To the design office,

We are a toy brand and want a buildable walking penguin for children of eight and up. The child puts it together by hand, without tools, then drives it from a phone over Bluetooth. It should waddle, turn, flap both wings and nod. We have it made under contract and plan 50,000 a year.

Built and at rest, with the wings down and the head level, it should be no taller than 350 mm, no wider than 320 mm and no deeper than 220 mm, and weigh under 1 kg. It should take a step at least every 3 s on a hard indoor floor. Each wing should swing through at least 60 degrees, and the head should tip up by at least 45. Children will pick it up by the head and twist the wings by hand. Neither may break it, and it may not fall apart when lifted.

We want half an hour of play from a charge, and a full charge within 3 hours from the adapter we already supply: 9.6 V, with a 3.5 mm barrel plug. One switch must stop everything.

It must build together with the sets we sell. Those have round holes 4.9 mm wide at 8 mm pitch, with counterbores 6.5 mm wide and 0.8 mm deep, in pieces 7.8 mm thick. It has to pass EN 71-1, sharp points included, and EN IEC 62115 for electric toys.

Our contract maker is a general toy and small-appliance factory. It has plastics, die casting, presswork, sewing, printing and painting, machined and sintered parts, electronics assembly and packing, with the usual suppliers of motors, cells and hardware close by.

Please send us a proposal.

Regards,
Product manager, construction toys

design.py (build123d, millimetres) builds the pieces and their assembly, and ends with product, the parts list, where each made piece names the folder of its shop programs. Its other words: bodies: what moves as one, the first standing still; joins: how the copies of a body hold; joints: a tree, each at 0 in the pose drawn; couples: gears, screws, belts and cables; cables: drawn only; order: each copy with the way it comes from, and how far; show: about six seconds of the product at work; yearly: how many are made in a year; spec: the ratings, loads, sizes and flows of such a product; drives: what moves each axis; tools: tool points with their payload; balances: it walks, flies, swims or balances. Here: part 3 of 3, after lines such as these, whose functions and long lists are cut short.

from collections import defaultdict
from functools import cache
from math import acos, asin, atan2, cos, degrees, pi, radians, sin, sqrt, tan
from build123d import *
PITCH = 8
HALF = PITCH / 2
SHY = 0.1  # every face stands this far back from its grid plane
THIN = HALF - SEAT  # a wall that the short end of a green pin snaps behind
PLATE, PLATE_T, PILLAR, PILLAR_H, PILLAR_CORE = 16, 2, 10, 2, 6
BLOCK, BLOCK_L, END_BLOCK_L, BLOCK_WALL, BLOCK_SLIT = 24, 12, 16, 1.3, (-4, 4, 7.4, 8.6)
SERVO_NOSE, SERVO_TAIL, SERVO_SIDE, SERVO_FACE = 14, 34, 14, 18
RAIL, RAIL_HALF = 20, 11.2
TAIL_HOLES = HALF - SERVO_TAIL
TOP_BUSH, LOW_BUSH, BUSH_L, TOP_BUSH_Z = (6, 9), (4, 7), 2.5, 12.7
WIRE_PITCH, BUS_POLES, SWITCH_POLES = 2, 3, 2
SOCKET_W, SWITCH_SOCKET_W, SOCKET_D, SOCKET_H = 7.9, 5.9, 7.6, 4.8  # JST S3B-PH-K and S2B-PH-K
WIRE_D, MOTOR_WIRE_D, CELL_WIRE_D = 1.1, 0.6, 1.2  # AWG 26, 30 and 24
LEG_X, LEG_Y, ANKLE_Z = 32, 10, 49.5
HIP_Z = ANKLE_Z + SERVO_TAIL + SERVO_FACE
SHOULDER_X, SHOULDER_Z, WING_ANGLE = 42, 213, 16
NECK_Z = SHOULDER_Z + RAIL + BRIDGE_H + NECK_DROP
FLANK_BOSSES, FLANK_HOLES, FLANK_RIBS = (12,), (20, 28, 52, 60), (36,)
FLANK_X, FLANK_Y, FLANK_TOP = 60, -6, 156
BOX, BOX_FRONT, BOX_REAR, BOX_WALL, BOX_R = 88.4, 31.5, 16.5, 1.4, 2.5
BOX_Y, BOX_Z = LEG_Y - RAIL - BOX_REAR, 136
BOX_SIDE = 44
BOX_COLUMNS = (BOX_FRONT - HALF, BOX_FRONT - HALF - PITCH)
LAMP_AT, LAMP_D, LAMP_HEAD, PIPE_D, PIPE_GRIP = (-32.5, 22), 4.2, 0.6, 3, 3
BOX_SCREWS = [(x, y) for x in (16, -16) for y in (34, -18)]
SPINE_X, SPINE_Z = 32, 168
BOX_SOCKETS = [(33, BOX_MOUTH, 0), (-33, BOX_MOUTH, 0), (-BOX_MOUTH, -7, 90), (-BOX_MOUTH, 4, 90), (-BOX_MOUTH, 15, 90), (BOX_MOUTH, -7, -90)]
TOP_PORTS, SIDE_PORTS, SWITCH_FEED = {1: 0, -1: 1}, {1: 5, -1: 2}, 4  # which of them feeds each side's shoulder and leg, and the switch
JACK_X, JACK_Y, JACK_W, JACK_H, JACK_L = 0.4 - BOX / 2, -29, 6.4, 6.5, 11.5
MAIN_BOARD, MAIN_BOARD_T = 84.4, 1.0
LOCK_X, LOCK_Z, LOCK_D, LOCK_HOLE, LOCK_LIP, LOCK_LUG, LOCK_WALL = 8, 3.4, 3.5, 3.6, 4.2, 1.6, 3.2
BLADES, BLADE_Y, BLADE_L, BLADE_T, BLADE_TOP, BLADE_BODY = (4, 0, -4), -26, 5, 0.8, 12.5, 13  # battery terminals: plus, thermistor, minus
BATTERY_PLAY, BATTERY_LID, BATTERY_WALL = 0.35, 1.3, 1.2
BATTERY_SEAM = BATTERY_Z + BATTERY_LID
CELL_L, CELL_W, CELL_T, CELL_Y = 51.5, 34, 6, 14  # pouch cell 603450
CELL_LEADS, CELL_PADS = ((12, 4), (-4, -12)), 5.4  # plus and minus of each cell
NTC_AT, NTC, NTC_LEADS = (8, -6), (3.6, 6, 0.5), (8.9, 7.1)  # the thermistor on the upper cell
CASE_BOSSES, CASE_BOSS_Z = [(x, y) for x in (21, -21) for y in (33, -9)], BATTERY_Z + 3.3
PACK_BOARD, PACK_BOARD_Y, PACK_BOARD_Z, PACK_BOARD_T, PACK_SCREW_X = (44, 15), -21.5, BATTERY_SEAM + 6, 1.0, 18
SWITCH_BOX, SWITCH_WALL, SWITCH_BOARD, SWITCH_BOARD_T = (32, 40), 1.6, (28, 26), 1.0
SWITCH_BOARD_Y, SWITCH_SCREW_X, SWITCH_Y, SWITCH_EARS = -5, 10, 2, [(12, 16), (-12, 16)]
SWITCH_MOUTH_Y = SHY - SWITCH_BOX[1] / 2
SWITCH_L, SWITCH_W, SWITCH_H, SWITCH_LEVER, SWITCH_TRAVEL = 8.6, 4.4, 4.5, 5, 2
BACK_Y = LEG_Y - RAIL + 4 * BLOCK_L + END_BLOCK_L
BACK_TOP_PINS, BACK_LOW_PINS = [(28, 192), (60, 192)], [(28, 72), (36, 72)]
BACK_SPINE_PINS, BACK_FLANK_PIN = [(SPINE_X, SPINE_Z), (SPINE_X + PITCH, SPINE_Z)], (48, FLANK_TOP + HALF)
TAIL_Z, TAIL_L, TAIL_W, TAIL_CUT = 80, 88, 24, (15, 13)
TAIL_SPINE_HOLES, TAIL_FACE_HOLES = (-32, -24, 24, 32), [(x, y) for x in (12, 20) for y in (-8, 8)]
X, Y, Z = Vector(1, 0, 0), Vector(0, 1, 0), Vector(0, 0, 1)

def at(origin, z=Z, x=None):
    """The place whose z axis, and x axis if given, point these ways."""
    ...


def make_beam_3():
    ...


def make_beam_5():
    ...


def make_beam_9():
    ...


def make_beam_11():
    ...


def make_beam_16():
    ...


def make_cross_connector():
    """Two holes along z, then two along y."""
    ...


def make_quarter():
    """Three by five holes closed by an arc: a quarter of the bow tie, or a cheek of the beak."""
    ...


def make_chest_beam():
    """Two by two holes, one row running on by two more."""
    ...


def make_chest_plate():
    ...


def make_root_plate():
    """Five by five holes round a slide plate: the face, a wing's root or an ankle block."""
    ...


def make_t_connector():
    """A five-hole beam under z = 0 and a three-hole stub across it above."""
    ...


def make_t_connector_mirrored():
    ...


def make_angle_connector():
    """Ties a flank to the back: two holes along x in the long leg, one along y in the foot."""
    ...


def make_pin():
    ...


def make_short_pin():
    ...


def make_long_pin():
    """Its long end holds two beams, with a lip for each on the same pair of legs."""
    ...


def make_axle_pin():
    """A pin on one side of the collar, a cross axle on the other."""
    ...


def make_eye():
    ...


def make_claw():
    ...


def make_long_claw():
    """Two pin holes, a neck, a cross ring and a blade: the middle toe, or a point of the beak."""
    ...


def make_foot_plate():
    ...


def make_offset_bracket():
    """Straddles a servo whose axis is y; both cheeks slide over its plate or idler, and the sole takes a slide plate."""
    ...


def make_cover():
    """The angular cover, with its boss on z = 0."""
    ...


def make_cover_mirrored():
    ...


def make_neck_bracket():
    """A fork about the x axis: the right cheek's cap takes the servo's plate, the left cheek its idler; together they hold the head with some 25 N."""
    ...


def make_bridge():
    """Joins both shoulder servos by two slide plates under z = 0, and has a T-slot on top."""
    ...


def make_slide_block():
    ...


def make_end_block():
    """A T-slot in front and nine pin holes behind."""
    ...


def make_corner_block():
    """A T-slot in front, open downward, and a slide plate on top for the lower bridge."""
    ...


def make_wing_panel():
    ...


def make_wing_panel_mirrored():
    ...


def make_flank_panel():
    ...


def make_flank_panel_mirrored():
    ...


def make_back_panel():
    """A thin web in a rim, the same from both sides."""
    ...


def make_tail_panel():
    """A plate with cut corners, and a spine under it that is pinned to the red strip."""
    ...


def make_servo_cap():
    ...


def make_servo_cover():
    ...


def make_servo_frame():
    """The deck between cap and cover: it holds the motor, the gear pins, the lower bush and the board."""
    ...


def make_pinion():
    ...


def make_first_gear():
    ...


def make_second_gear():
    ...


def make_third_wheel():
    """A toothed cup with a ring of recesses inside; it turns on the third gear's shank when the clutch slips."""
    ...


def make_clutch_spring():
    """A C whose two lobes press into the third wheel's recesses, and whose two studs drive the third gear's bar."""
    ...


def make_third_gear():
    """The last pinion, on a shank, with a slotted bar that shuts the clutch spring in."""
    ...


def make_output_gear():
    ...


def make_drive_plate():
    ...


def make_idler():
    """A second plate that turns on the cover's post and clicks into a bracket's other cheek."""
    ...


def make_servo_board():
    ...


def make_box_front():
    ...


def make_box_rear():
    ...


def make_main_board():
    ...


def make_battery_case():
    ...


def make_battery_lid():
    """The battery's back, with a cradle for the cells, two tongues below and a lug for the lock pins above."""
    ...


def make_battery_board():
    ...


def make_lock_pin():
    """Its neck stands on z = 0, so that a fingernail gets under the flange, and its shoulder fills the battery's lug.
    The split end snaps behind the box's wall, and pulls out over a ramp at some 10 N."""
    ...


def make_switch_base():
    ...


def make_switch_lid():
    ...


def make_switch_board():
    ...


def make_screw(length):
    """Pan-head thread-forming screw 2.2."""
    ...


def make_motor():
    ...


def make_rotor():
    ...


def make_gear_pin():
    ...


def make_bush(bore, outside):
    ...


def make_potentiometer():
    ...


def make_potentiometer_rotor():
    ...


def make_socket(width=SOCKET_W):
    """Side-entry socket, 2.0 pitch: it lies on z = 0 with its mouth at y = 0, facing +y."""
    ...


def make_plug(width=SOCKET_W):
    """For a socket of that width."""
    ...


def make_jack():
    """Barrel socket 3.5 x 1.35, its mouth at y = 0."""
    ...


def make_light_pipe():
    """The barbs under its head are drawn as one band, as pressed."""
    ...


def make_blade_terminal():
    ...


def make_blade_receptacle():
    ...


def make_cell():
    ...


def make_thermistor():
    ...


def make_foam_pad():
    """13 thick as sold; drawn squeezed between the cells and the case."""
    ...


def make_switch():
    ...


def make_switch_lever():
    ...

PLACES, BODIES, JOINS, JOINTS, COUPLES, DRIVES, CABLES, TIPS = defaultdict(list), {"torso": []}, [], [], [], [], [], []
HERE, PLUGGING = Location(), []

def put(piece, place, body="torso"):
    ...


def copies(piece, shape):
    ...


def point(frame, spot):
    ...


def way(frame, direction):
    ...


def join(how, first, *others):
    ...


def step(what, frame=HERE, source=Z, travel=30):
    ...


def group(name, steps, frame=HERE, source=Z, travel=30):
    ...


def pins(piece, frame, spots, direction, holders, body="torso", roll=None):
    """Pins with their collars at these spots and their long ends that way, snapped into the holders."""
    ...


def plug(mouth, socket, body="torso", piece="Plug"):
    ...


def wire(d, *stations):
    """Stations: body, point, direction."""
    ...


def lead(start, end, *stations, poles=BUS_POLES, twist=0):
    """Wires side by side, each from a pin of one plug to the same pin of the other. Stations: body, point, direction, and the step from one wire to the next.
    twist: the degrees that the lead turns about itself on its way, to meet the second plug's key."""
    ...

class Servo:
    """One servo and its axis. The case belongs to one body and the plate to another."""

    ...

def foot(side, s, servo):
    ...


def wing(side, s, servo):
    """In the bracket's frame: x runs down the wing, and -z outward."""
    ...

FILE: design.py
def flank(side, s, box, angle):
    """The steps that pin the T connector to the box, and the flank to it and to the angle behind."""
    x, y, top = s * FLANK_X, FLANK_Y, FLANK_TOP
    stub = Vector(s * (BOX_SIDE + PITCH), BOX_Y - BOX_COLUMNS[1], top - FLANK_BOSSES[0])
    tee = put("T connector" if s < 0 else "T connector mirrored", at(stub, s * X, Z))
    panels = {d: put("Flank panel" if d * s > 0 else "Flank panel mirrored", at((x, y + d * HALF, top), s * X, -Z)) for d in (1, -1)}
    outer, inner = x + s * (PITCH + HALF), x + s * HALF
    strip = put("Yellow beam 11", at((outer, y, top - 5.5 * PITCH), Y, Z))
    link = put("Cross connector", at((inner, y + 2 * PITCH, top + HALF), Z, Y))
    held = {d: pins("Green pin", HERE, [(outer, y + d * HALF, top - v) for v in FLANK_HOLES[d > 0 :: 2]], -d * Y, [panels[d], strip], roll=Z) for d in (1, -1)}
    upper = pins("Red pin", HERE, [(inner, y + k * PITCH, top) for k in (2, 3)], Z, [panels[1], link])
    ties = pins("Red pin", HERE, [(x, y + k * PITCH, top + HALF) for k in (4, 5)], X, [link, angle])
    ties += pins("Yellow pin", HERE, [(x, stub.Y, stub.Z)], -s * X, [tee, panels[-1]])
    first = pins("Red pin", HERE, [(s * BOX_SIDE, stub.Y, stub.Z + k * PITCH) for k in (-1, 3)], X, [box, tee])
    steps = [step(panels[-1]), step(held[-1], HERE, Y), step(strip, HERE, Y), step(held[1], HERE, Y), step(panels[1], HERE, Y), step(upper), step(link)]
    return [step(first, HERE, s * X), step(tee, HERE, s * X), step(ties, HERE, s * X), *group(f"{side} flank", steps, HERE, s * X, 40)]


def head(servo):
    frame, body, face_y = Pos(0, 0, NECK_Z), "head", -SERVO_TAIL - PITCH
    face = put("Root plate", frame * at((0, -SERVO_TAIL, 0), Y, X), body)
    servo.slides_on(face)
    y = face_y - HALF
    core = put("Cross connector", frame * at((0, y, -PITCH), Z, -Y), body)
    upper, lower = put("Long claw", frame * at((0, y, SHY - HALF), Z, -Y), body), put("Long claw", frame * at((0, y, -PITCH - HALF - SHY), -Z, -Y), body)
    upright = pins("Long pin", frame, [(0, y - k * PITCH, -HALF) for k in (0, 1)], -Z, [upper, core, lower], body)
    cheeks = {s: put("Beak cheek", frame * at((s * PITCH, y - 4 * PITCH, -PITCH), X, Y), body) for s in (1, -1)}
    through = pins("Long pin", frame, [(HALF, y - k * PITCH, -PITCH) for k in (2, 3)], -X, [core, *cheeks.values()], body)
    beak = [step(core), step(lower, HERE, -Z), step(upright), step(upper), step(cheeks[-1], HERE, -X), step(through, HERE, X), step(cheeks[1], HERE, X)]
    held = []
    for s in (1, -1):
        side = put("Cross connector", frame * at((2 * s * PITCH, y, PITCH), X, -Z), body)
        ties = pins("Red pin", frame, [(1.5 * s * PITCH, y, 0)], X, [side, cheeks[s]], body) + pins("Axle pin", frame, [(1.5 * s * PITCH, y, PITCH)], s * X, [side], body)
        held += pins("Red pin", frame, [(2 * s * PITCH, face_y, -k * PITCH) for k in (1, 2)], Y, [side, face], body, Z)
        beak += [step(ties, HERE, s * X), step(side, HERE, s * X)]
    eyes = pins("Eye", frame, [(2 * s * PITCH, face_y, 2 * PITCH) for s in (1, -1)], Y, [face], body)
    return [*servo.goes_in(Z), step(face, HERE, -Z, 45), step(held + eyes, HERE, -Y), *group("beak", beak, HERE, -Y)]


def chest(servos):
    y, z = -SERVO_FACE, SHOULDER_Z
    plate = put("Chest plate", at((0, y - HALF, z - HALF), Y))
    first, second, third, beams, bow = [], [], [], [], []
    for s, servo in servos.items():
        first += pins("Green pin", HERE, [(s * (SHOULDER_X + TAIL_HOLES), y, z - k * PITCH) for k in (0, 1)], -Y, [plate, servo.cover])
        post = put("Grey beam 5", at((s * HALF, y - 1.5 * PITCH, z), Y, Z))
        side = put("Chest beam", at((1.5 * s * PITCH, y - 1.5 * PITCH, z + 2 * PITCH), s * Y, s * X))
        second += pins("Red pin", HERE, [(s * HALF, y - PITCH, z - k * PITCH) for k in (0, 1)], Y, [plate, post])
        second += pins("Red pin", HERE, [(2.5 * s * PITCH, y - PITCH, z - PITCH)], Y, [plate, side])
        third += pins("Axle pin", HERE, [(s * HALF, y - 2 * PITCH, z + PITCH)], Y, [post])
        beams += [post, side]
        for up in (1, -1):
            row = z + 1.5 * PITCH + up * HALF
            bow.append(put("Bow quarter", at((s * HALF, y - 2.5 * PITCH, row), -s * up * Y, s * X)))
            third += pins("Red pin", HERE, [(k * s * PITCH, y - 2 * PITCH, row) for k in (1.5, 2.5)], Y, [side, bow[-1]], roll=Z)
    return [step(what, HERE, -Y) for what in (first, plate, second, *beams, third, *bow)]


BOX_AT = at((0, BOX_Y, BOX_Z), -Y)
BOX_MOUTHS = [BOX_AT * Location((x, y, 0), turn) for x, y, turn in BOX_SOCKETS]
PACK_AT = BOX_AT * Pos(0, PACK_BOARD_Y, PACK_BOARD_Z)
SWITCH_AT = at((0, BACK_Y + PITCH, BACK_TOP_PINS[0][1] - SWITCH_EARS[0][1]), Y, -X)
SWITCH_MOUTH = SWITCH_AT * Location((0, SWITCH_MOUTH_Y, 0), 180)

def control_box():
    rear, front, board = put("Box rear", BOX_AT), put("Box front", BOX_AT), put("Main board", BOX_AT * Pos(0, 0, -MAIN_BOARD_T))
    sockets = [put("Switch socket" if k == SWITCH_FEED else "Socket", mouth) for k, mouth in enumerate(BOX_MOUTHS)]
    parts = [*sockets, put("Charging jack", BOX_AT * Location((JACK_X, JACK_Y, 0), 90)), put("Blade terminal", BOX_AT * Pos(0, BLADE_Y))]
    pipe = put("Light pipe", BOX_AT * Pos(*LAMP_AT, 1.5))
    screws = [put("Box screw", BOX_AT * at((x, y, -MAIN_BOARD_T - 1.6), -Z)) for x, y in BOX_SCREWS]
    join("solder", board, *parts)
    join("press", front, pipe)
    lid, case, pack = put("Battery lid", BOX_AT), put("Battery case", BOX_AT), put("Battery board", PACK_AT)
    receptacle = put("Blade receptacle", BOX_AT * Pos(0, BLADE_Y, BATTERY_SEAM + 0.1))
    cells = [put("Cell", BOX_AT * Pos(0, CELL_Y, BATTERY_SEAM + k * CELL_T)) for k in (0, 1)]
    pack_screws = [put("Short screw", PACK_AT * Pos(s * PACK_SCREW_X, 0, PACK_BOARD_T)) for s in (1, -1)]
    locks = [put("Lock pin", BOX_AT * at((s * LOCK_X, BOX / 2 + LOCK_LUG, LOCK_Z), Y)) for s in (1, -1)]
    stack = BOX_AT * Pos(0, 0, BATTERY_SEAM + 2 * CELL_T)
    thermistor, foam = put("Thermistor", stack * Pos(*NTC_AT)), put("Foam pad", stack * Pos(0, CELL_Y))
    case_screws = [put("Box screw", BOX_AT * at((x, y, CASE_BOSS_Z - BATTERY_LID), -Z)) for x, y in CASE_BOSSES]
    join("solder", pack, receptacle)
    join("glue", cells[0], lid, cells[1])  # double-sided tape
    join("glue", cells[1], thermistor, foam)
    for x in NTC_LEADS:
        along = [("torso", point(stack, (x, y, NTC[2] - 0.1)), way(BOX_AT, -Y)) for y in (NTC_AT[1] - NTC[1] / 2, CELL_Y - CELL_L / 2)]
        wire(MOTOR_WIRE_D, *along, ("torso", point(PACK_AT, (x, CELL_PADS, PACK_BOARD_T)), way(BOX_AT, -Z)))
    for xs, z, land in zip(CELL_LEADS, (BATTERY_SEAM + CELL_T / 4, BATTERY_SEAM + 1.75 * CELL_T + 0.5), (0, PACK_BOARD_T)):
        for x in xs:
            wire(CELL_WIRE_D, ("torso", point(BOX_AT, (x, CELL_Y - CELL_L / 2, z)), way(BOX_AT, -Y)), ("torso", point(PACK_AT, (x, CELL_PADS, land)), way(BOX_AT, -Z if land else Z)))
    for lock in locks:
        join("snap", lock, front)
    f = BOX_AT
    battery = [step(lid, f), *group("battery board", [step(pack, f), step(receptacle, f, -Z)], f), step(pack_screws, f), step(cells[0], f), step(cells[1], f)]
    battery += [step([thermistor, foam], f), step(case, f), step(case_screws, f, -Z)]
    steps = [step(rear, f), *group("main board", [step(board, f), step(parts, f)], f), step(front, f), step(pipe, f, Z, 40), step(screws, f, -Z), *group("battery", battery, f, Y, 85), step(locks, f, Y)]
    return steps, front, rear, sockets


def switch_box(beam):
    f = SWITCH_AT
    base, lid, board = put("Switch base", f), put("Switch lid", f), put("Switch board", f * Pos(0, SWITCH_BOARD_Y, -SWITCH_BOARD_T))
    switch, lever, socket = put("Slide switch", f * Pos(0, SWITCH_Y)), put("Switch lever", f * Pos(0, SWITCH_Y), "switch lever"), put("Switch socket", SWITCH_MOUTH)
    screws = [put("Box screw", f * Pos(s * SWITCH_SCREW_X, SWITCH_BOARD_Y, 2.2)) for s in (1, -1)]
    join("solder", board, switch, socket)
    held = pins("Red pin", f, [(x, y, -PITCH) for x, y in SWITCH_EARS], Z, [beam, base])
    JOINTS.append({"name": "power switch", "type": "slide", "on": "torso", "moves": "switch lever", "at": point(f, (0, SWITCH_Y, SWITCH_H)), "axis": way(f, X), "range": [0, SWITCH_TRAVEL], "holds_by": [switch, lever]})
    steps = [step(base, f), *group("switch board", [step(board, f), step([switch, lever], f), step(socket, f)], f), step(lid, f), step(screws, f)]
    return [step(held, f), *group("switch box", steps, f)], socket


def back(ends):
    """Both back panels on their cross beams, with the tail between them."""
    y = BACK_Y
    bar, strip = put("Red beam 16", at((0, y - HALF, BACK_TOP_PINS[0][1]), Y)), put("Red beam 11", at((0, y - HALF, TAIL_Z), X, Z))
    tail, steps, first, panels, angles = [step(strip)], [step(bar)], [], [], {}
    lower = []
    for s in (1, -1):
        panel = put("Back panel", at((0, y + (THIN + SHY) / 2, 0), -s * Y, s * X))
        plate = put("Tail panel", at((0, y, TAIL_Z), Y, s * X))
        low = put("Grey beam 5", at((s * BACK_LOW_PINS[0][0], y - HALF, BACK_LOW_PINS[0][1]), Y))
        angles[s] = put("Angle connector", at((s * (FLANK_X - HALF), y - 3.5 * PITCH, BACK_FLANK_PIN[1]), s * Z, s * X))
        sideways = pins("Green pin", HERE, [(s * HALF, y - HALF, TAIL_Z + v) for v in TAIL_SPINE_HOLES[s > 0 :: 2]], -s * X, [strip, plate])
        tail += [step(sideways, HERE, s * X), step(plate, HERE, s * X)]
        rows = [(bar, BACK_TOP_PINS), (low, BACK_LOW_PINS), (angles[s], [BACK_FLANK_PIN])]
        top, bottom, tie = (pins("Green pin", HERE, [(s * x, y, z) for x, z in spots], -Y, [panel, beam]) for beam, spots in rows)
        steps += [step(top, HERE, Y), step(panel, HERE, Y), step(bottom + tie, HERE, -Y), step(low, HERE, -Y), step(angles[s], HERE, -Y)]
        lower += pins("Green pin", HERE, [(s * x, y, TAIL_Z + v) for x, v in TAIL_FACE_HOLES if v < 0], -Y, [plate, low])
        first += pins("Green pin", HERE, [(s * x, y, z) for x, z in BACK_SPINE_PINS], -Y, [panel, ends[s]])
    steps += [step(lower, HERE, Y), *group("tail", tail, HERE, Y)]
    return [step(first, HERE, Y), *group("back", steps, HERE, Y, 50)], bar, angles


SIDES = (("right", -1), ("left", 1))
NECK = Servo("neck", at((0, 0, NECK_Z), -X, Y), "head", "torso", "torso", -X, [-6, 60])  # downward, the chin comes to the bow tie
SHOULDERS = {s: Servo(f"{side} shoulder", at((s * SHOULDER_X, 0, SHOULDER_Z), Y, s * X), "torso", f"{side} wing", "torso", -s * Y, [-10, 85], -s * WING_ANGLE) for side, s in SIDES}
HIPS = {s: Servo(f"{side} hip", at((s * LEG_X, LEG_Y, HIP_Z), -Z, -s * X), "torso", f"{side} leg", "torso", Z, [-30, 30], forked=False) for side, s in SIDES}
ANKLES = {s: Servo(f"{side} ankle", at((s * LEG_X, LEG_Y, ANKLE_Z), Y, -Z), f"{side} leg", f"{side} foot", f"{side} leg", -s * Y, [-45, 45]) for side, s in SIDES}

SHOULDER_FEEDS = {s: SHOULDERS[s].plugged(s < 0) for s in (1, -1)}
ANKLE_FEEDS, ANKLE_OUTLETS = ({s: ANKLES[s].plugged(s * k > 0) for s in (1, -1)} for k in (-1, 1))
HIP_FEEDS = {s: HIPS[s].plugged(s < 0) for s in (1, -1)}  # the rear socket; the one that faces the box stays empty
NECK_OUTLET, NECK_FEED = SHOULDERS[1].plugged(1), NECK.plugged(1)

ORDER, BOX_FRONT_COPY, BOX_REAR_COPY, BOX_PORTS = control_box()
PLUGGING += [plug(BOX_MOUTHS[k], BOX_PORTS[k]) for k in (*TOP_PORTS.values(), *SIDE_PORTS.values())]
BACK_FACE = BOX_Y + BOX_REAR
CORNER = put("Corner block", Pos(0, 0, SPINE_Z))
join("snap", CORNER, BOX_REAR_COPY)
ORDER.append(step(CORNER))
END_BLOCKS = {}
for side, s in SIDES:
    HIPS[s].slides_on(BOX_REAR_COPY)
    ORDER += HIPS[s].goes_in(s * X, 40)
    last = BOX_REAR_COPY
    for k in range(5):
        block = put("Slide block" if k < 4 else "End block", at((s * SPINE_X, BACK_FACE + k * BLOCK_L, SPINE_Z), Y, X))
        join("snap", block, last)
        ORDER.append(step(last := block))
    END_BLOCKS[s] = last

LOWER_BRIDGE, UPPER_BRIDGE = put("Bridge", at((0, 0, SHOULDER_Z - RAIL), -Z, X)), put("Bridge", at((0, 0, SHOULDER_Z + RAIL), Z, X))
join("snap", LOWER_BRIDGE, CORNER)
ORDER.append(step(LOWER_BRIDGE, HERE, Y, 40))
for side, s in SIDES:
    SHOULDERS[s].slides_on(LOWER_BRIDGE)
    SHOULDERS[s].slides_on(UPPER_BRIDGE)
ORDER += [*SHOULDERS[-1].goes_in(-X), step(UPPER_BRIDGE, HERE, X), *SHOULDERS[1].goes_in(X)]

NECK_BRACKET = put("Neck bracket", Pos(0, 0, NECK_Z))
join("snap", NECK_BRACKET, UPPER_BRIDGE, NECK.plate, NECK.idler)
ORDER += [step(NECK_BRACKET, HERE, Y), *group("head", head(NECK), HERE, -Y, 40), *chest(SHOULDERS)]
for side, s in SIDES:
    ANKLES[s].slides_on(HIPS[s].plate)
    ORDER += [{"group": ANKLES[s].name, "steps": ANKLES[s].steps}, {"put": ["@" + ANKLES[s].name], "path": [[RAIL + PLATE / 2 + 1, 0, 0], [0, 0, -60]]}]
BACK_STEPS, CROSS_BAR, ANGLES = back(END_BLOCKS)
SWITCH_STEPS, SWITCH_PORT = switch_box(CROSS_BAR)
ORDER += [*PLUGGING, *BACK_STEPS, *SWITCH_STEPS]
ORDER += [plug(mouth, socket, piece="Switch plug") for mouth, socket in ((BOX_MOUTHS[SWITCH_FEED], BOX_PORTS[SWITCH_FEED]), (SWITCH_MOUTH, SWITCH_PORT))]
for side, s in SIDES:
    ORDER += flank(side, s, BOX_FRONT_COPY, ANGLES[s]) + foot(side, s, ANKLES[s]) + wing(side, s, SHOULDERS[s])

# The leads run outside the frame, by ways
BUNCH, HALF_TURN = WIRE_D + 0.2, 180
for side, s in SIDES:
    top, edge, leg = ("torso", BOX_MOUTHS[TOP_PORTS[s]]), ("torso", BOX_MOUTHS[SIDE_PORTS[s]]), f"{side} leg"
    lead(top, SHOULDER_FEEDS[s],
         ("torso", (s * 33.3, -24.5, 189), (0, 1, 0.3), X * BUNCH),
         ("torso", (s * 33.7, -18.2, 189.9), (0, 1, 0.3), X * BUNCH), twist=-s * HALF_TURN)
    lead(edge, ANKLE_FEEDS[s],
         ("torso", (s * 55, -24, 119), (0, 0.4, -1), Vector(s * 0.95, 0.25, 0.1) * BUNCH),
         ("torso", (s * 50, -20, 92), (-s * 0.4, 0, -1), Vector(s * 0.9, 0, -0.4) * BUNCH),
         ("torso", (s * 28, -20, 79), (-s, 0.1, -0.3), Vector(s * 0.3, 0, -0.95) * BUNCH),
         (leg, (s * 7, -12, 64), (-s * 0.1, 0.7, -0.7), Vector(0, -0.7, -0.7) * BUNCH))
    lead(HIP_FEEDS[s], ANKLE_OUTLETS[s],
         ("torso", (s * 42, 39, 104), (s * 0.2, 0, -1), s * X * BUNCH),
         ("torso", (s * 56, 30, 80), (s * 0.3, -0.8, -0.7), Vector(s * 0.7, -0.3, 0.6) * BUNCH),
         (leg, (s * 58, 3, 63), (-s * 0.1, -0.9, -0.5), Vector(s * 0.3, -0.45, 0.85) * BUNCH), twist=-s * HALF_TURN)
lead(NECK_OUTLET, NECK_FEED,
     ("torso", (31, 0, 240), (-0.2, 1, 0.15), X * BUNCH),
     ("torso", (26.5, 20, 260), Z, X * BUNCH),
     ("head", (19, 0, 298), (-0.5, -0.9, 0.1), Vector(0.85, -0.45, 0.3) * BUNCH), twist=HALF_TURN)
lead(("torso", BOX_MOUTHS[SWITCH_FEED]), ("torso", SWITCH_MOUTH),
     ("torso", (-54, -19, 151), Y, Z * BUNCH),
     ("torso", (-38, 2, 148), (1, 0.8, -0.1), Z * BUNCH),
     ("torso", (0, 54, 146), Y, X * BUNCH), poles=SWITCH_POLES)

if __name__ == "__main__":
    cover, other_cover, quarter = make_cover(), make_cover_mirrored(), make_quarter()
    pin, short_pin = make_pin(), make_short_pin()
    assembly = Compound(children=[
        *copies("Servo cap", make_servo_cap()),  # Servo cap
        *copies("Servo cover", make_servo_cover()),  # Servo cover
        *copies("Servo frame", make_servo_frame()),  # Servo frame
        *copies("Pinion", make_pinion()),  # Pinion
        *copies("First gear", make_first_gear()),  # First gear
        *copies("Second gear", make_second_gear()),  # Second gear
        *copies("Third wheel", make_third_wheel()),  # Third wheel
        *copies("Clutch spring", make_clutch_spring()),  # Clutch spring
        *copies("Third gear", make_third_gear()),  # Third gear
        *copies("Output gear", make_output_gear()),  # Output gear
        *copies("Drive plate", make_drive_plate()),  # Drive plate
        *copies("Idler", make_idler()),  # Idler
        *copies("Servo board", make_servo_board()),  # Servo board
        *copies("Box front", make_box_front()),  # Box front
        *copies("Box rear", make_box_rear()),  # Box rear
        *copies("Main board", make_main_board()),  # Main board
        *copies("Battery case", make_battery_case()),  # Battery case
        *copies("Battery lid", make_battery_lid()),  # Battery lid
        *copies("Battery board", make_battery_board()),  # Battery board
        *copies("Lock pin", make_lock_pin()),  # Lock pin
        *copies("Switch base", make_switch_base()),  # Switch base
        *copies("Switch lid", make_switch_lid()),  # Switch lid
        *copies("Switch board", make_switch_board()),  # Switch board
        *copies("Foot plate", make_foot_plate()),  # Foot plate
        *copies("Root plate", make_root_plate()),  # Root plate
        *copies("Offset bracket", make_offset_bracket()),  # Offset bracket
        *copies("Neck bracket", make_neck_bracket()),  # Neck bracket
        *copies("Bridge", make_bridge()),  # Bridge
        *copies("Slide block", make_slide_block()),  # Slide block
        *copies("End block", make_end_block()),  # End block
        *copies("Corner block", make_corner_block()),  # Corner block
        *copies("Yellow cover", cover),  # Yellow cover
        *copies("Yellow cover mirrored", other_cover),  # Yellow cover mirrored
        *copies("Black cover", cover),  # Black cover
        *copies("Black cover mirrored", other_cover),  # Black cover mirrored
        *copies("Claw", make_claw()),  # Claw
        *copies("Long claw", make_long_claw()),  # Long claw
        *copies("Bow quarter", quarter),  # Bow quarter
        *copies("Beak cheek", quarter),  # Beak cheek
        *copies("Wing panel", make_wing_panel()),  # Wing panel
        *copies("Wing panel mirrored", make_wing_panel_mirrored()),  # Wing panel mirrored
        *copies("Flank panel", make_flank_panel()),  # Flank panel
        *copies("Flank panel mirrored", make_flank_panel_mirrored()),  # Flank panel mirrored
        *copies("Back panel", make_back_panel()),  # Back panel
        *copies("Tail panel", make_tail_panel()),  # Tail panel
        *copies("Red beam 3", make_beam_3()),  # Red beam 3
        *copies("Yellow beam 5", make_beam_5()),  # Yellow beam 5
        *copies("Grey beam 5", make_beam_5()),  # Grey beam 5
        *copies("Red beam 9", make_beam_9()),  # Red beam 9
        *copies("Yellow beam 11", make_beam_11()),  # Yellow beam 11
        *copies("Red beam 11", make_beam_11()),  # Red beam 11
        *copies("Red beam 16", make_beam_16()),  # Red beam 16
        *copies("Cross connector", make_cross_connector()),  # Cross connector
        *copies("T connector", make_t_connector()),  # T connector
        *copies("T connector mirrored", make_t_connector_mirrored()),  # T connector mirrored
        *copies("Angle connector", make_angle_connector()),  # Angle connector
        *copies("Chest plate", make_chest_plate()),  # Chest plate
        *copies("Chest beam", make_chest_beam()),  # Chest beam
        *copies("Red pin", pin),  # Red pin
        *copies("Yellow pin", pin),  # Yellow pin
        *copies("Green pin", short_pin),  # Green pin
        *copies("Grey pin", short_pin),  # Grey pin
        *copies("Long pin", make_long_pin()),  # Long pin
        *copies("Axle pin", make_axle_pin()),  # Axle pin
        *copies("Eye", make_eye()),  # Eye
        *copies("Motor", make_motor()),  # Motor
        *copies("Motor rotor", make_rotor()),  # Motor rotor
        *copies("Gear pin", make_gear_pin()),  # Gear pin
        *copies("Upper bush", make_bush(*TOP_BUSH)),  # Upper bush
        *copies("Lower bush", make_bush(*LOW_BUSH)),  # Lower bush
        *copies("Potentiometer", make_potentiometer()),  # Potentiometer
        *copies("Potentiometer rotor", make_potentiometer_rotor()),  # Potentiometer rotor
        *copies("Socket", make_socket()),  # Socket
        *copies("Plug", make_plug()),  # Plug
        *copies("Switch socket", make_socket(SWITCH_SOCKET_W)),  # Switch socket
        *copies("Switch plug", make_plug(SWITCH_SOCKET_W)),  # Switch plug
        *copies("Charging jack", make_jack()),  # Charging jack
        *copies("Light pipe", make_light_pipe()),  # Light pipe
        *copies("Blade terminal", make_blade_terminal()),  # Blade terminal
        *copies("Blade receptacle", make_blade_receptacle()),  # Blade receptacle
        *copies("Cell", make_cell()),  # Cell
        *copies("Thermistor", make_thermistor()),  # Thermistor
        *copies("Foam pad", make_foam_pad()),  # Foam pad
        *copies("Slide switch", make_switch()),  # Slide switch
        *copies("Switch lever", make_switch_lever()),  # Switch lever
        *copies("Case screw", make_screw(9.5)),  # Case screw
        *copies("Box screw", make_screw(8)),  # Box screw
        *copies("Short screw", make_screw(6.5)),  # Short screw
    ])

GREY, BLACK, RED, YELLOW, GREEN = "#b9bbbf plastic", "#303134 plastic", "#d8352a plastic", "#f0cf36 plastic", "#7fb82c plastic"
WHITE, ACETAL, FILLED = "#eeeadf plastic", "acetal (POM)", "PA6-GF30"


def made(folder, finish, material="ABS"):
    return {"folder": folder, "material": material, "finish": finish}


def bought(name, material, finish, grams):
    return {"bought": name, "material": material, "finish": finish, "grams": grams}


MOTOR = "brushed DC motor N20, 12 x 10 x 15, knurled shaft, 7.4 V, 12800 rpm, 12.5 ohm, 2.3 mN m at 0.5 A"
SENSOR = "hollow-shaft rotary potentiometer 5k, 11 mm, endless"
SWITCH = "slide switch SPDT, 8.6 x 4.4, 2 mm travel, lever 5"
product = {
    "name": "Seven-servo buildable penguin robot",
    "yearly": 50000,
    "pieces": {
        "Servo cap": made("servo_cap", BLACK),
        "Servo cover": made("servo_cover", BLACK),
        "Servo frame": made("servo_frame", BLACK),
        "Pinion": made("pinion", "brass", "brass C360"),
        "First gear": made("first_gear", WHITE, ACETAL),
        "Second gear": made("second_gear", WHITE, FILLED),
        "Third wheel": made("third_wheel", "steel", "alloy steel 42CrMo4"),
        "Clutch spring": made("clutch_spring", WHITE, ACETAL),
        "Third gear": made("third_gear", "steel", "alloy steel 42CrMo4"),
        "Output gear": made("output_gear", WHITE, FILLED),
        "Drive plate": made("drive_plate", BLACK, FILLED),
        "Idler": made("idler", BLACK, ACETAL),
        "Servo board": made("servo_board", "green", "FR4"),
        "Box front": made("box_front", GREY),
        "Box rear": made("box_rear", GREY),
        "Main board": made("main_board", "green", "FR4"),
        "Battery case": made("battery_case", GREY),
        "Battery lid": made("battery_lid", GREY),
        "Battery board": made("battery_board", "green", "FR4"),
        "Lock pin": made("lock_pin", GREY, ACETAL),
        "Switch base": made("switch_base", GREY),
        "Switch lid": made("switch_lid", GREY),
        "Switch board": made("switch_board", "green", "FR4"),
        "Foot plate": made("foot_plate", GREY),
        "Root plate": made("root_plate", GREY),
        "Offset bracket": made("offset_bracket", GREY),
        "Neck bracket": made("neck_bracket", GREY),
        "Bridge": made("bridge", GREY),
        "Slide block": made("slide_block", GREY),
        "End block": made("end_block", GREY),
        "Corner block": made("corner_block", GREY),
        "Yellow cover": made("cover", YELLOW),
        "Yellow cover mirrored": made("cover_mirrored", YELLOW),
        "Black cover": made("cover", BLACK),
        "Black cover mirrored": made("cover_mirrored", BLACK),
        "Claw": made("claw", YELLOW),
        "Long claw": made("long_claw", YELLOW),
        "Bow quarter": made("quarter", RED),
        "Beak cheek": made("quarter", YELLOW),
        "Wing panel": made("wing_panel", BLACK),
        "Wing panel mirrored": made("wing_panel_mirrored", BLACK),
        "Flank panel": made("flank_panel", BLACK),
        "Flank panel mirrored": made("flank_panel_mirrored", BLACK),
        "Back panel": made("back_panel", BLACK),
        "Tail panel": made("tail_panel", BLACK),
        "Red beam 3": made("beam_3", RED),
        "Yellow beam 5": made("beam_5", YELLOW),
        "Grey beam 5": made("beam_5", GREY),
        "Red beam 9": made("beam_9", RED),
        "Yellow beam 11": made("beam_11", YELLOW),
        "Red beam 11": made("beam_11", RED),
        "Red beam 16": made("beam_16", RED),
        "Cross connector": made("cross_connector", GREY),
        "T connector": made("t_connector", YELLOW),
        "T connector mirrored": made("t_connector_mirrored", YELLOW),
        "Angle connector": made("angle_connector", RED),
        "Chest plate": made("chest_plate", YELLOW),
        "Chest beam": made("chest_beam", GREY),
        "Red pin": made("pin", RED, ACETAL),
        "Yellow pin": made("pin", YELLOW, ACETAL),
        "Green pin": made("short_pin", GREEN, ACETAL),
        "Grey pin": made("short_pin", GREY, ACETAL),
        "Long pin": made("long_pin", YELLOW, ACETAL),
        "Axle pin": made("axle_pin", GREY, ACETAL),
        "Eye": made("eye", RED, ACETAL),
        "Motor": bought(MOTOR, "steel", "zinc steel", 4.2),
        "Motor rotor": bought(MOTOR, "copper", "copper", 1.8),
        "Gear pin": bought("hardened and ground steel axle 1.5 x 18", "bearing steel 100Cr6", "steel", 0.25),
        "Upper bush": bought("sintered bronze bush 6 x 9 x 2.5", "sintered bronze", "bronze", 0.6),
        "Lower bush": bought("sintered bronze bush 4 x 7 x 2.5", "sintered bronze", "bronze", 0.43),
        "Potentiometer": bought(SENSOR, "PBT", BLACK, 0.3),
        "Potentiometer rotor": bought(SENSOR, "PBT", WHITE, 0.06),
        "Socket": bought("3-pin side-entry socket JST S3B-PH-K, 2.0 pitch, keyed, 2 A", "PA6", WHITE, 0.25),
        "Plug": bought("3-pin crimp plug JST PHR-3, 2.0 pitch, keyed, 2 A", "PA6", WHITE, 0.15),
        "Switch socket": bought("2-pin side-entry socket JST S2B-PH-K, 2.0 pitch, keyed, 2 A", "PA6", WHITE, 0.18),
        "Switch plug": bought("2-pin crimp plug JST PHR-2, 2.0 pitch, keyed, 2 A", "PA6", WHITE, 0.1),
        "Charging jack": bought("charging jack for a 3.5 barrel plug, through-hole, 12 V 1 A", "PBT", BLACK, 0.6),
        "Light pipe": bought("press-fit light pipe 3 x 30, head 4.2, barbed shank", "PC", "clear", 0.27),
        "Blade terminal": bought("3-blade battery connector, board side, 4 mm pitch, 7 A", "PBT", BLACK, 1.3),
        "Blade receptacle": bought("3-blade battery receptacle, pack side, 4 mm pitch, 7 A", "PBT", BLACK, 1.2),
        "Cell": bought("lithium polymer pouch cell 603450, 3.7 V, 1200 mAh, 5 C, in matched pairs", "foil pouch, lithium polymer", "silver foil", 21),
        "Thermistor": bought("NTC thermistor 10k, B 3435, film type, with leads", "PET", "#c98a2b plastic", 0.05),
        "Foam pad": bought("self-adhesive PU foam pad 20 x 30 x 13", "foam", "black foam", 0.25),
        "Slide switch": bought(SWITCH, "zinc steel", "zinc steel", 0.37),
        "Switch lever": bought(SWITCH, ACETAL, BLACK, 0.04),
        "Case screw": {"bought": "TAPPING 2.2x9.5"},
        "Box screw": {"bought": "TAPPING 2.2x8"},
        "Short screw": {"bought": "TAPPING 2.2x6.5"},
    },
    "bodies": BODIES,
    "joins": JOINS,
    "joints": JOINTS,
    "couples": COUPLES,
    "drives": DRIVES,
    "tools": TIPS,
    "balances": True,
    # Rails: pack 7.4 V, 6 A, from two cells in series through the battery board, the outer blades and a 5 A fuse.
    #   The battery board watches each cell, and cuts the pack off when either is too full or too flat.
    #   Servo bus 7.4 V, 3.5 A with all seven motors stalled, from the pack through the main board's MOSFET.
    #   Logic 3.3 V, 0.35 A, from the bus through a regulator on each board.
    #   The main board's Bluetooth controller takes the phone's commands and passes them to the servos on the data wires.
    #   Charge 8.4 V, 0.83 A for 3 h at most, from a 9.6 V adapter through the jack, a resettable fuse, a suppressor diode and the main board's LTC4002.
    #   The pack's thermistor reaches that charger through the middle blade. The lamp is red while it charges, and green when full or switched on.
    # Leads (ground, data, bus, each wired pin to pin; AWG 26, 2 A; 1 A at stall): the box's top sockets to each shoulder, and the left shoulder on to the neck;
    #   its side sockets to each ankle, and each ankle on to its hip.
    #   Each of the box's five servo sockets has its own resettable fuse on the main board: 16 V, holds 1.1 A, trips at 1.95 A.
    # Each motor hangs on two wires from its board's DRV8231A, which limits it to 0.5 A, behind a resettable fuse;
    #   each potentiometer is soldered to that board and read by its ATtiny412.
    # The power switch, on a two-wire lead of its own, drives the MOSFET's gate, and so cuts all drives.
    "cables": CABLES,
    "order": ORDER,
    "show": [
        {"move": {"right ankle": 22, "left ankle": -45, "left shoulder": 20, "right shoulder": 60, "neck": 15}, "seconds": 0.9},
        {"move": {"left ankle": -22, "left hip": -25, "right hip": -25}, "seconds": 0.7},
        {"move": {"right ankle": 0, "left ankle": 0, "left shoulder": 10, "right shoulder": 10, "neck": 0}, "seconds": 0.6},
        {"move": {"left ankle": 22, "right ankle": -45, "left shoulder": 60, "right shoulder": 20, "neck": 15}, "seconds": 0.9},
        {"move": {"right ankle": -22, "left hip": 25, "right hip": 25}, "seconds": 0.8},
        {"move": {"right ankle": 0, "left ankle": 0, "left shoulder": 10, "right shoulder": 10, "neck": 0}, "seconds": 0.6},
        {"move": {"left shoulder": 80, "right shoulder": 80, "neck": 45, "left ankle": 30, "right ankle": 30, "left hip": 0, "right hip": 0}, "seconds": 1},
        {"move": {"left shoulder": 0, "right shoulder": 0, "neck": 0, "left ankle": 0, "right ankle": 0}, "seconds": 0.9},
    ],
    "spec": {"grams": 760, "volts": 7.4},
}
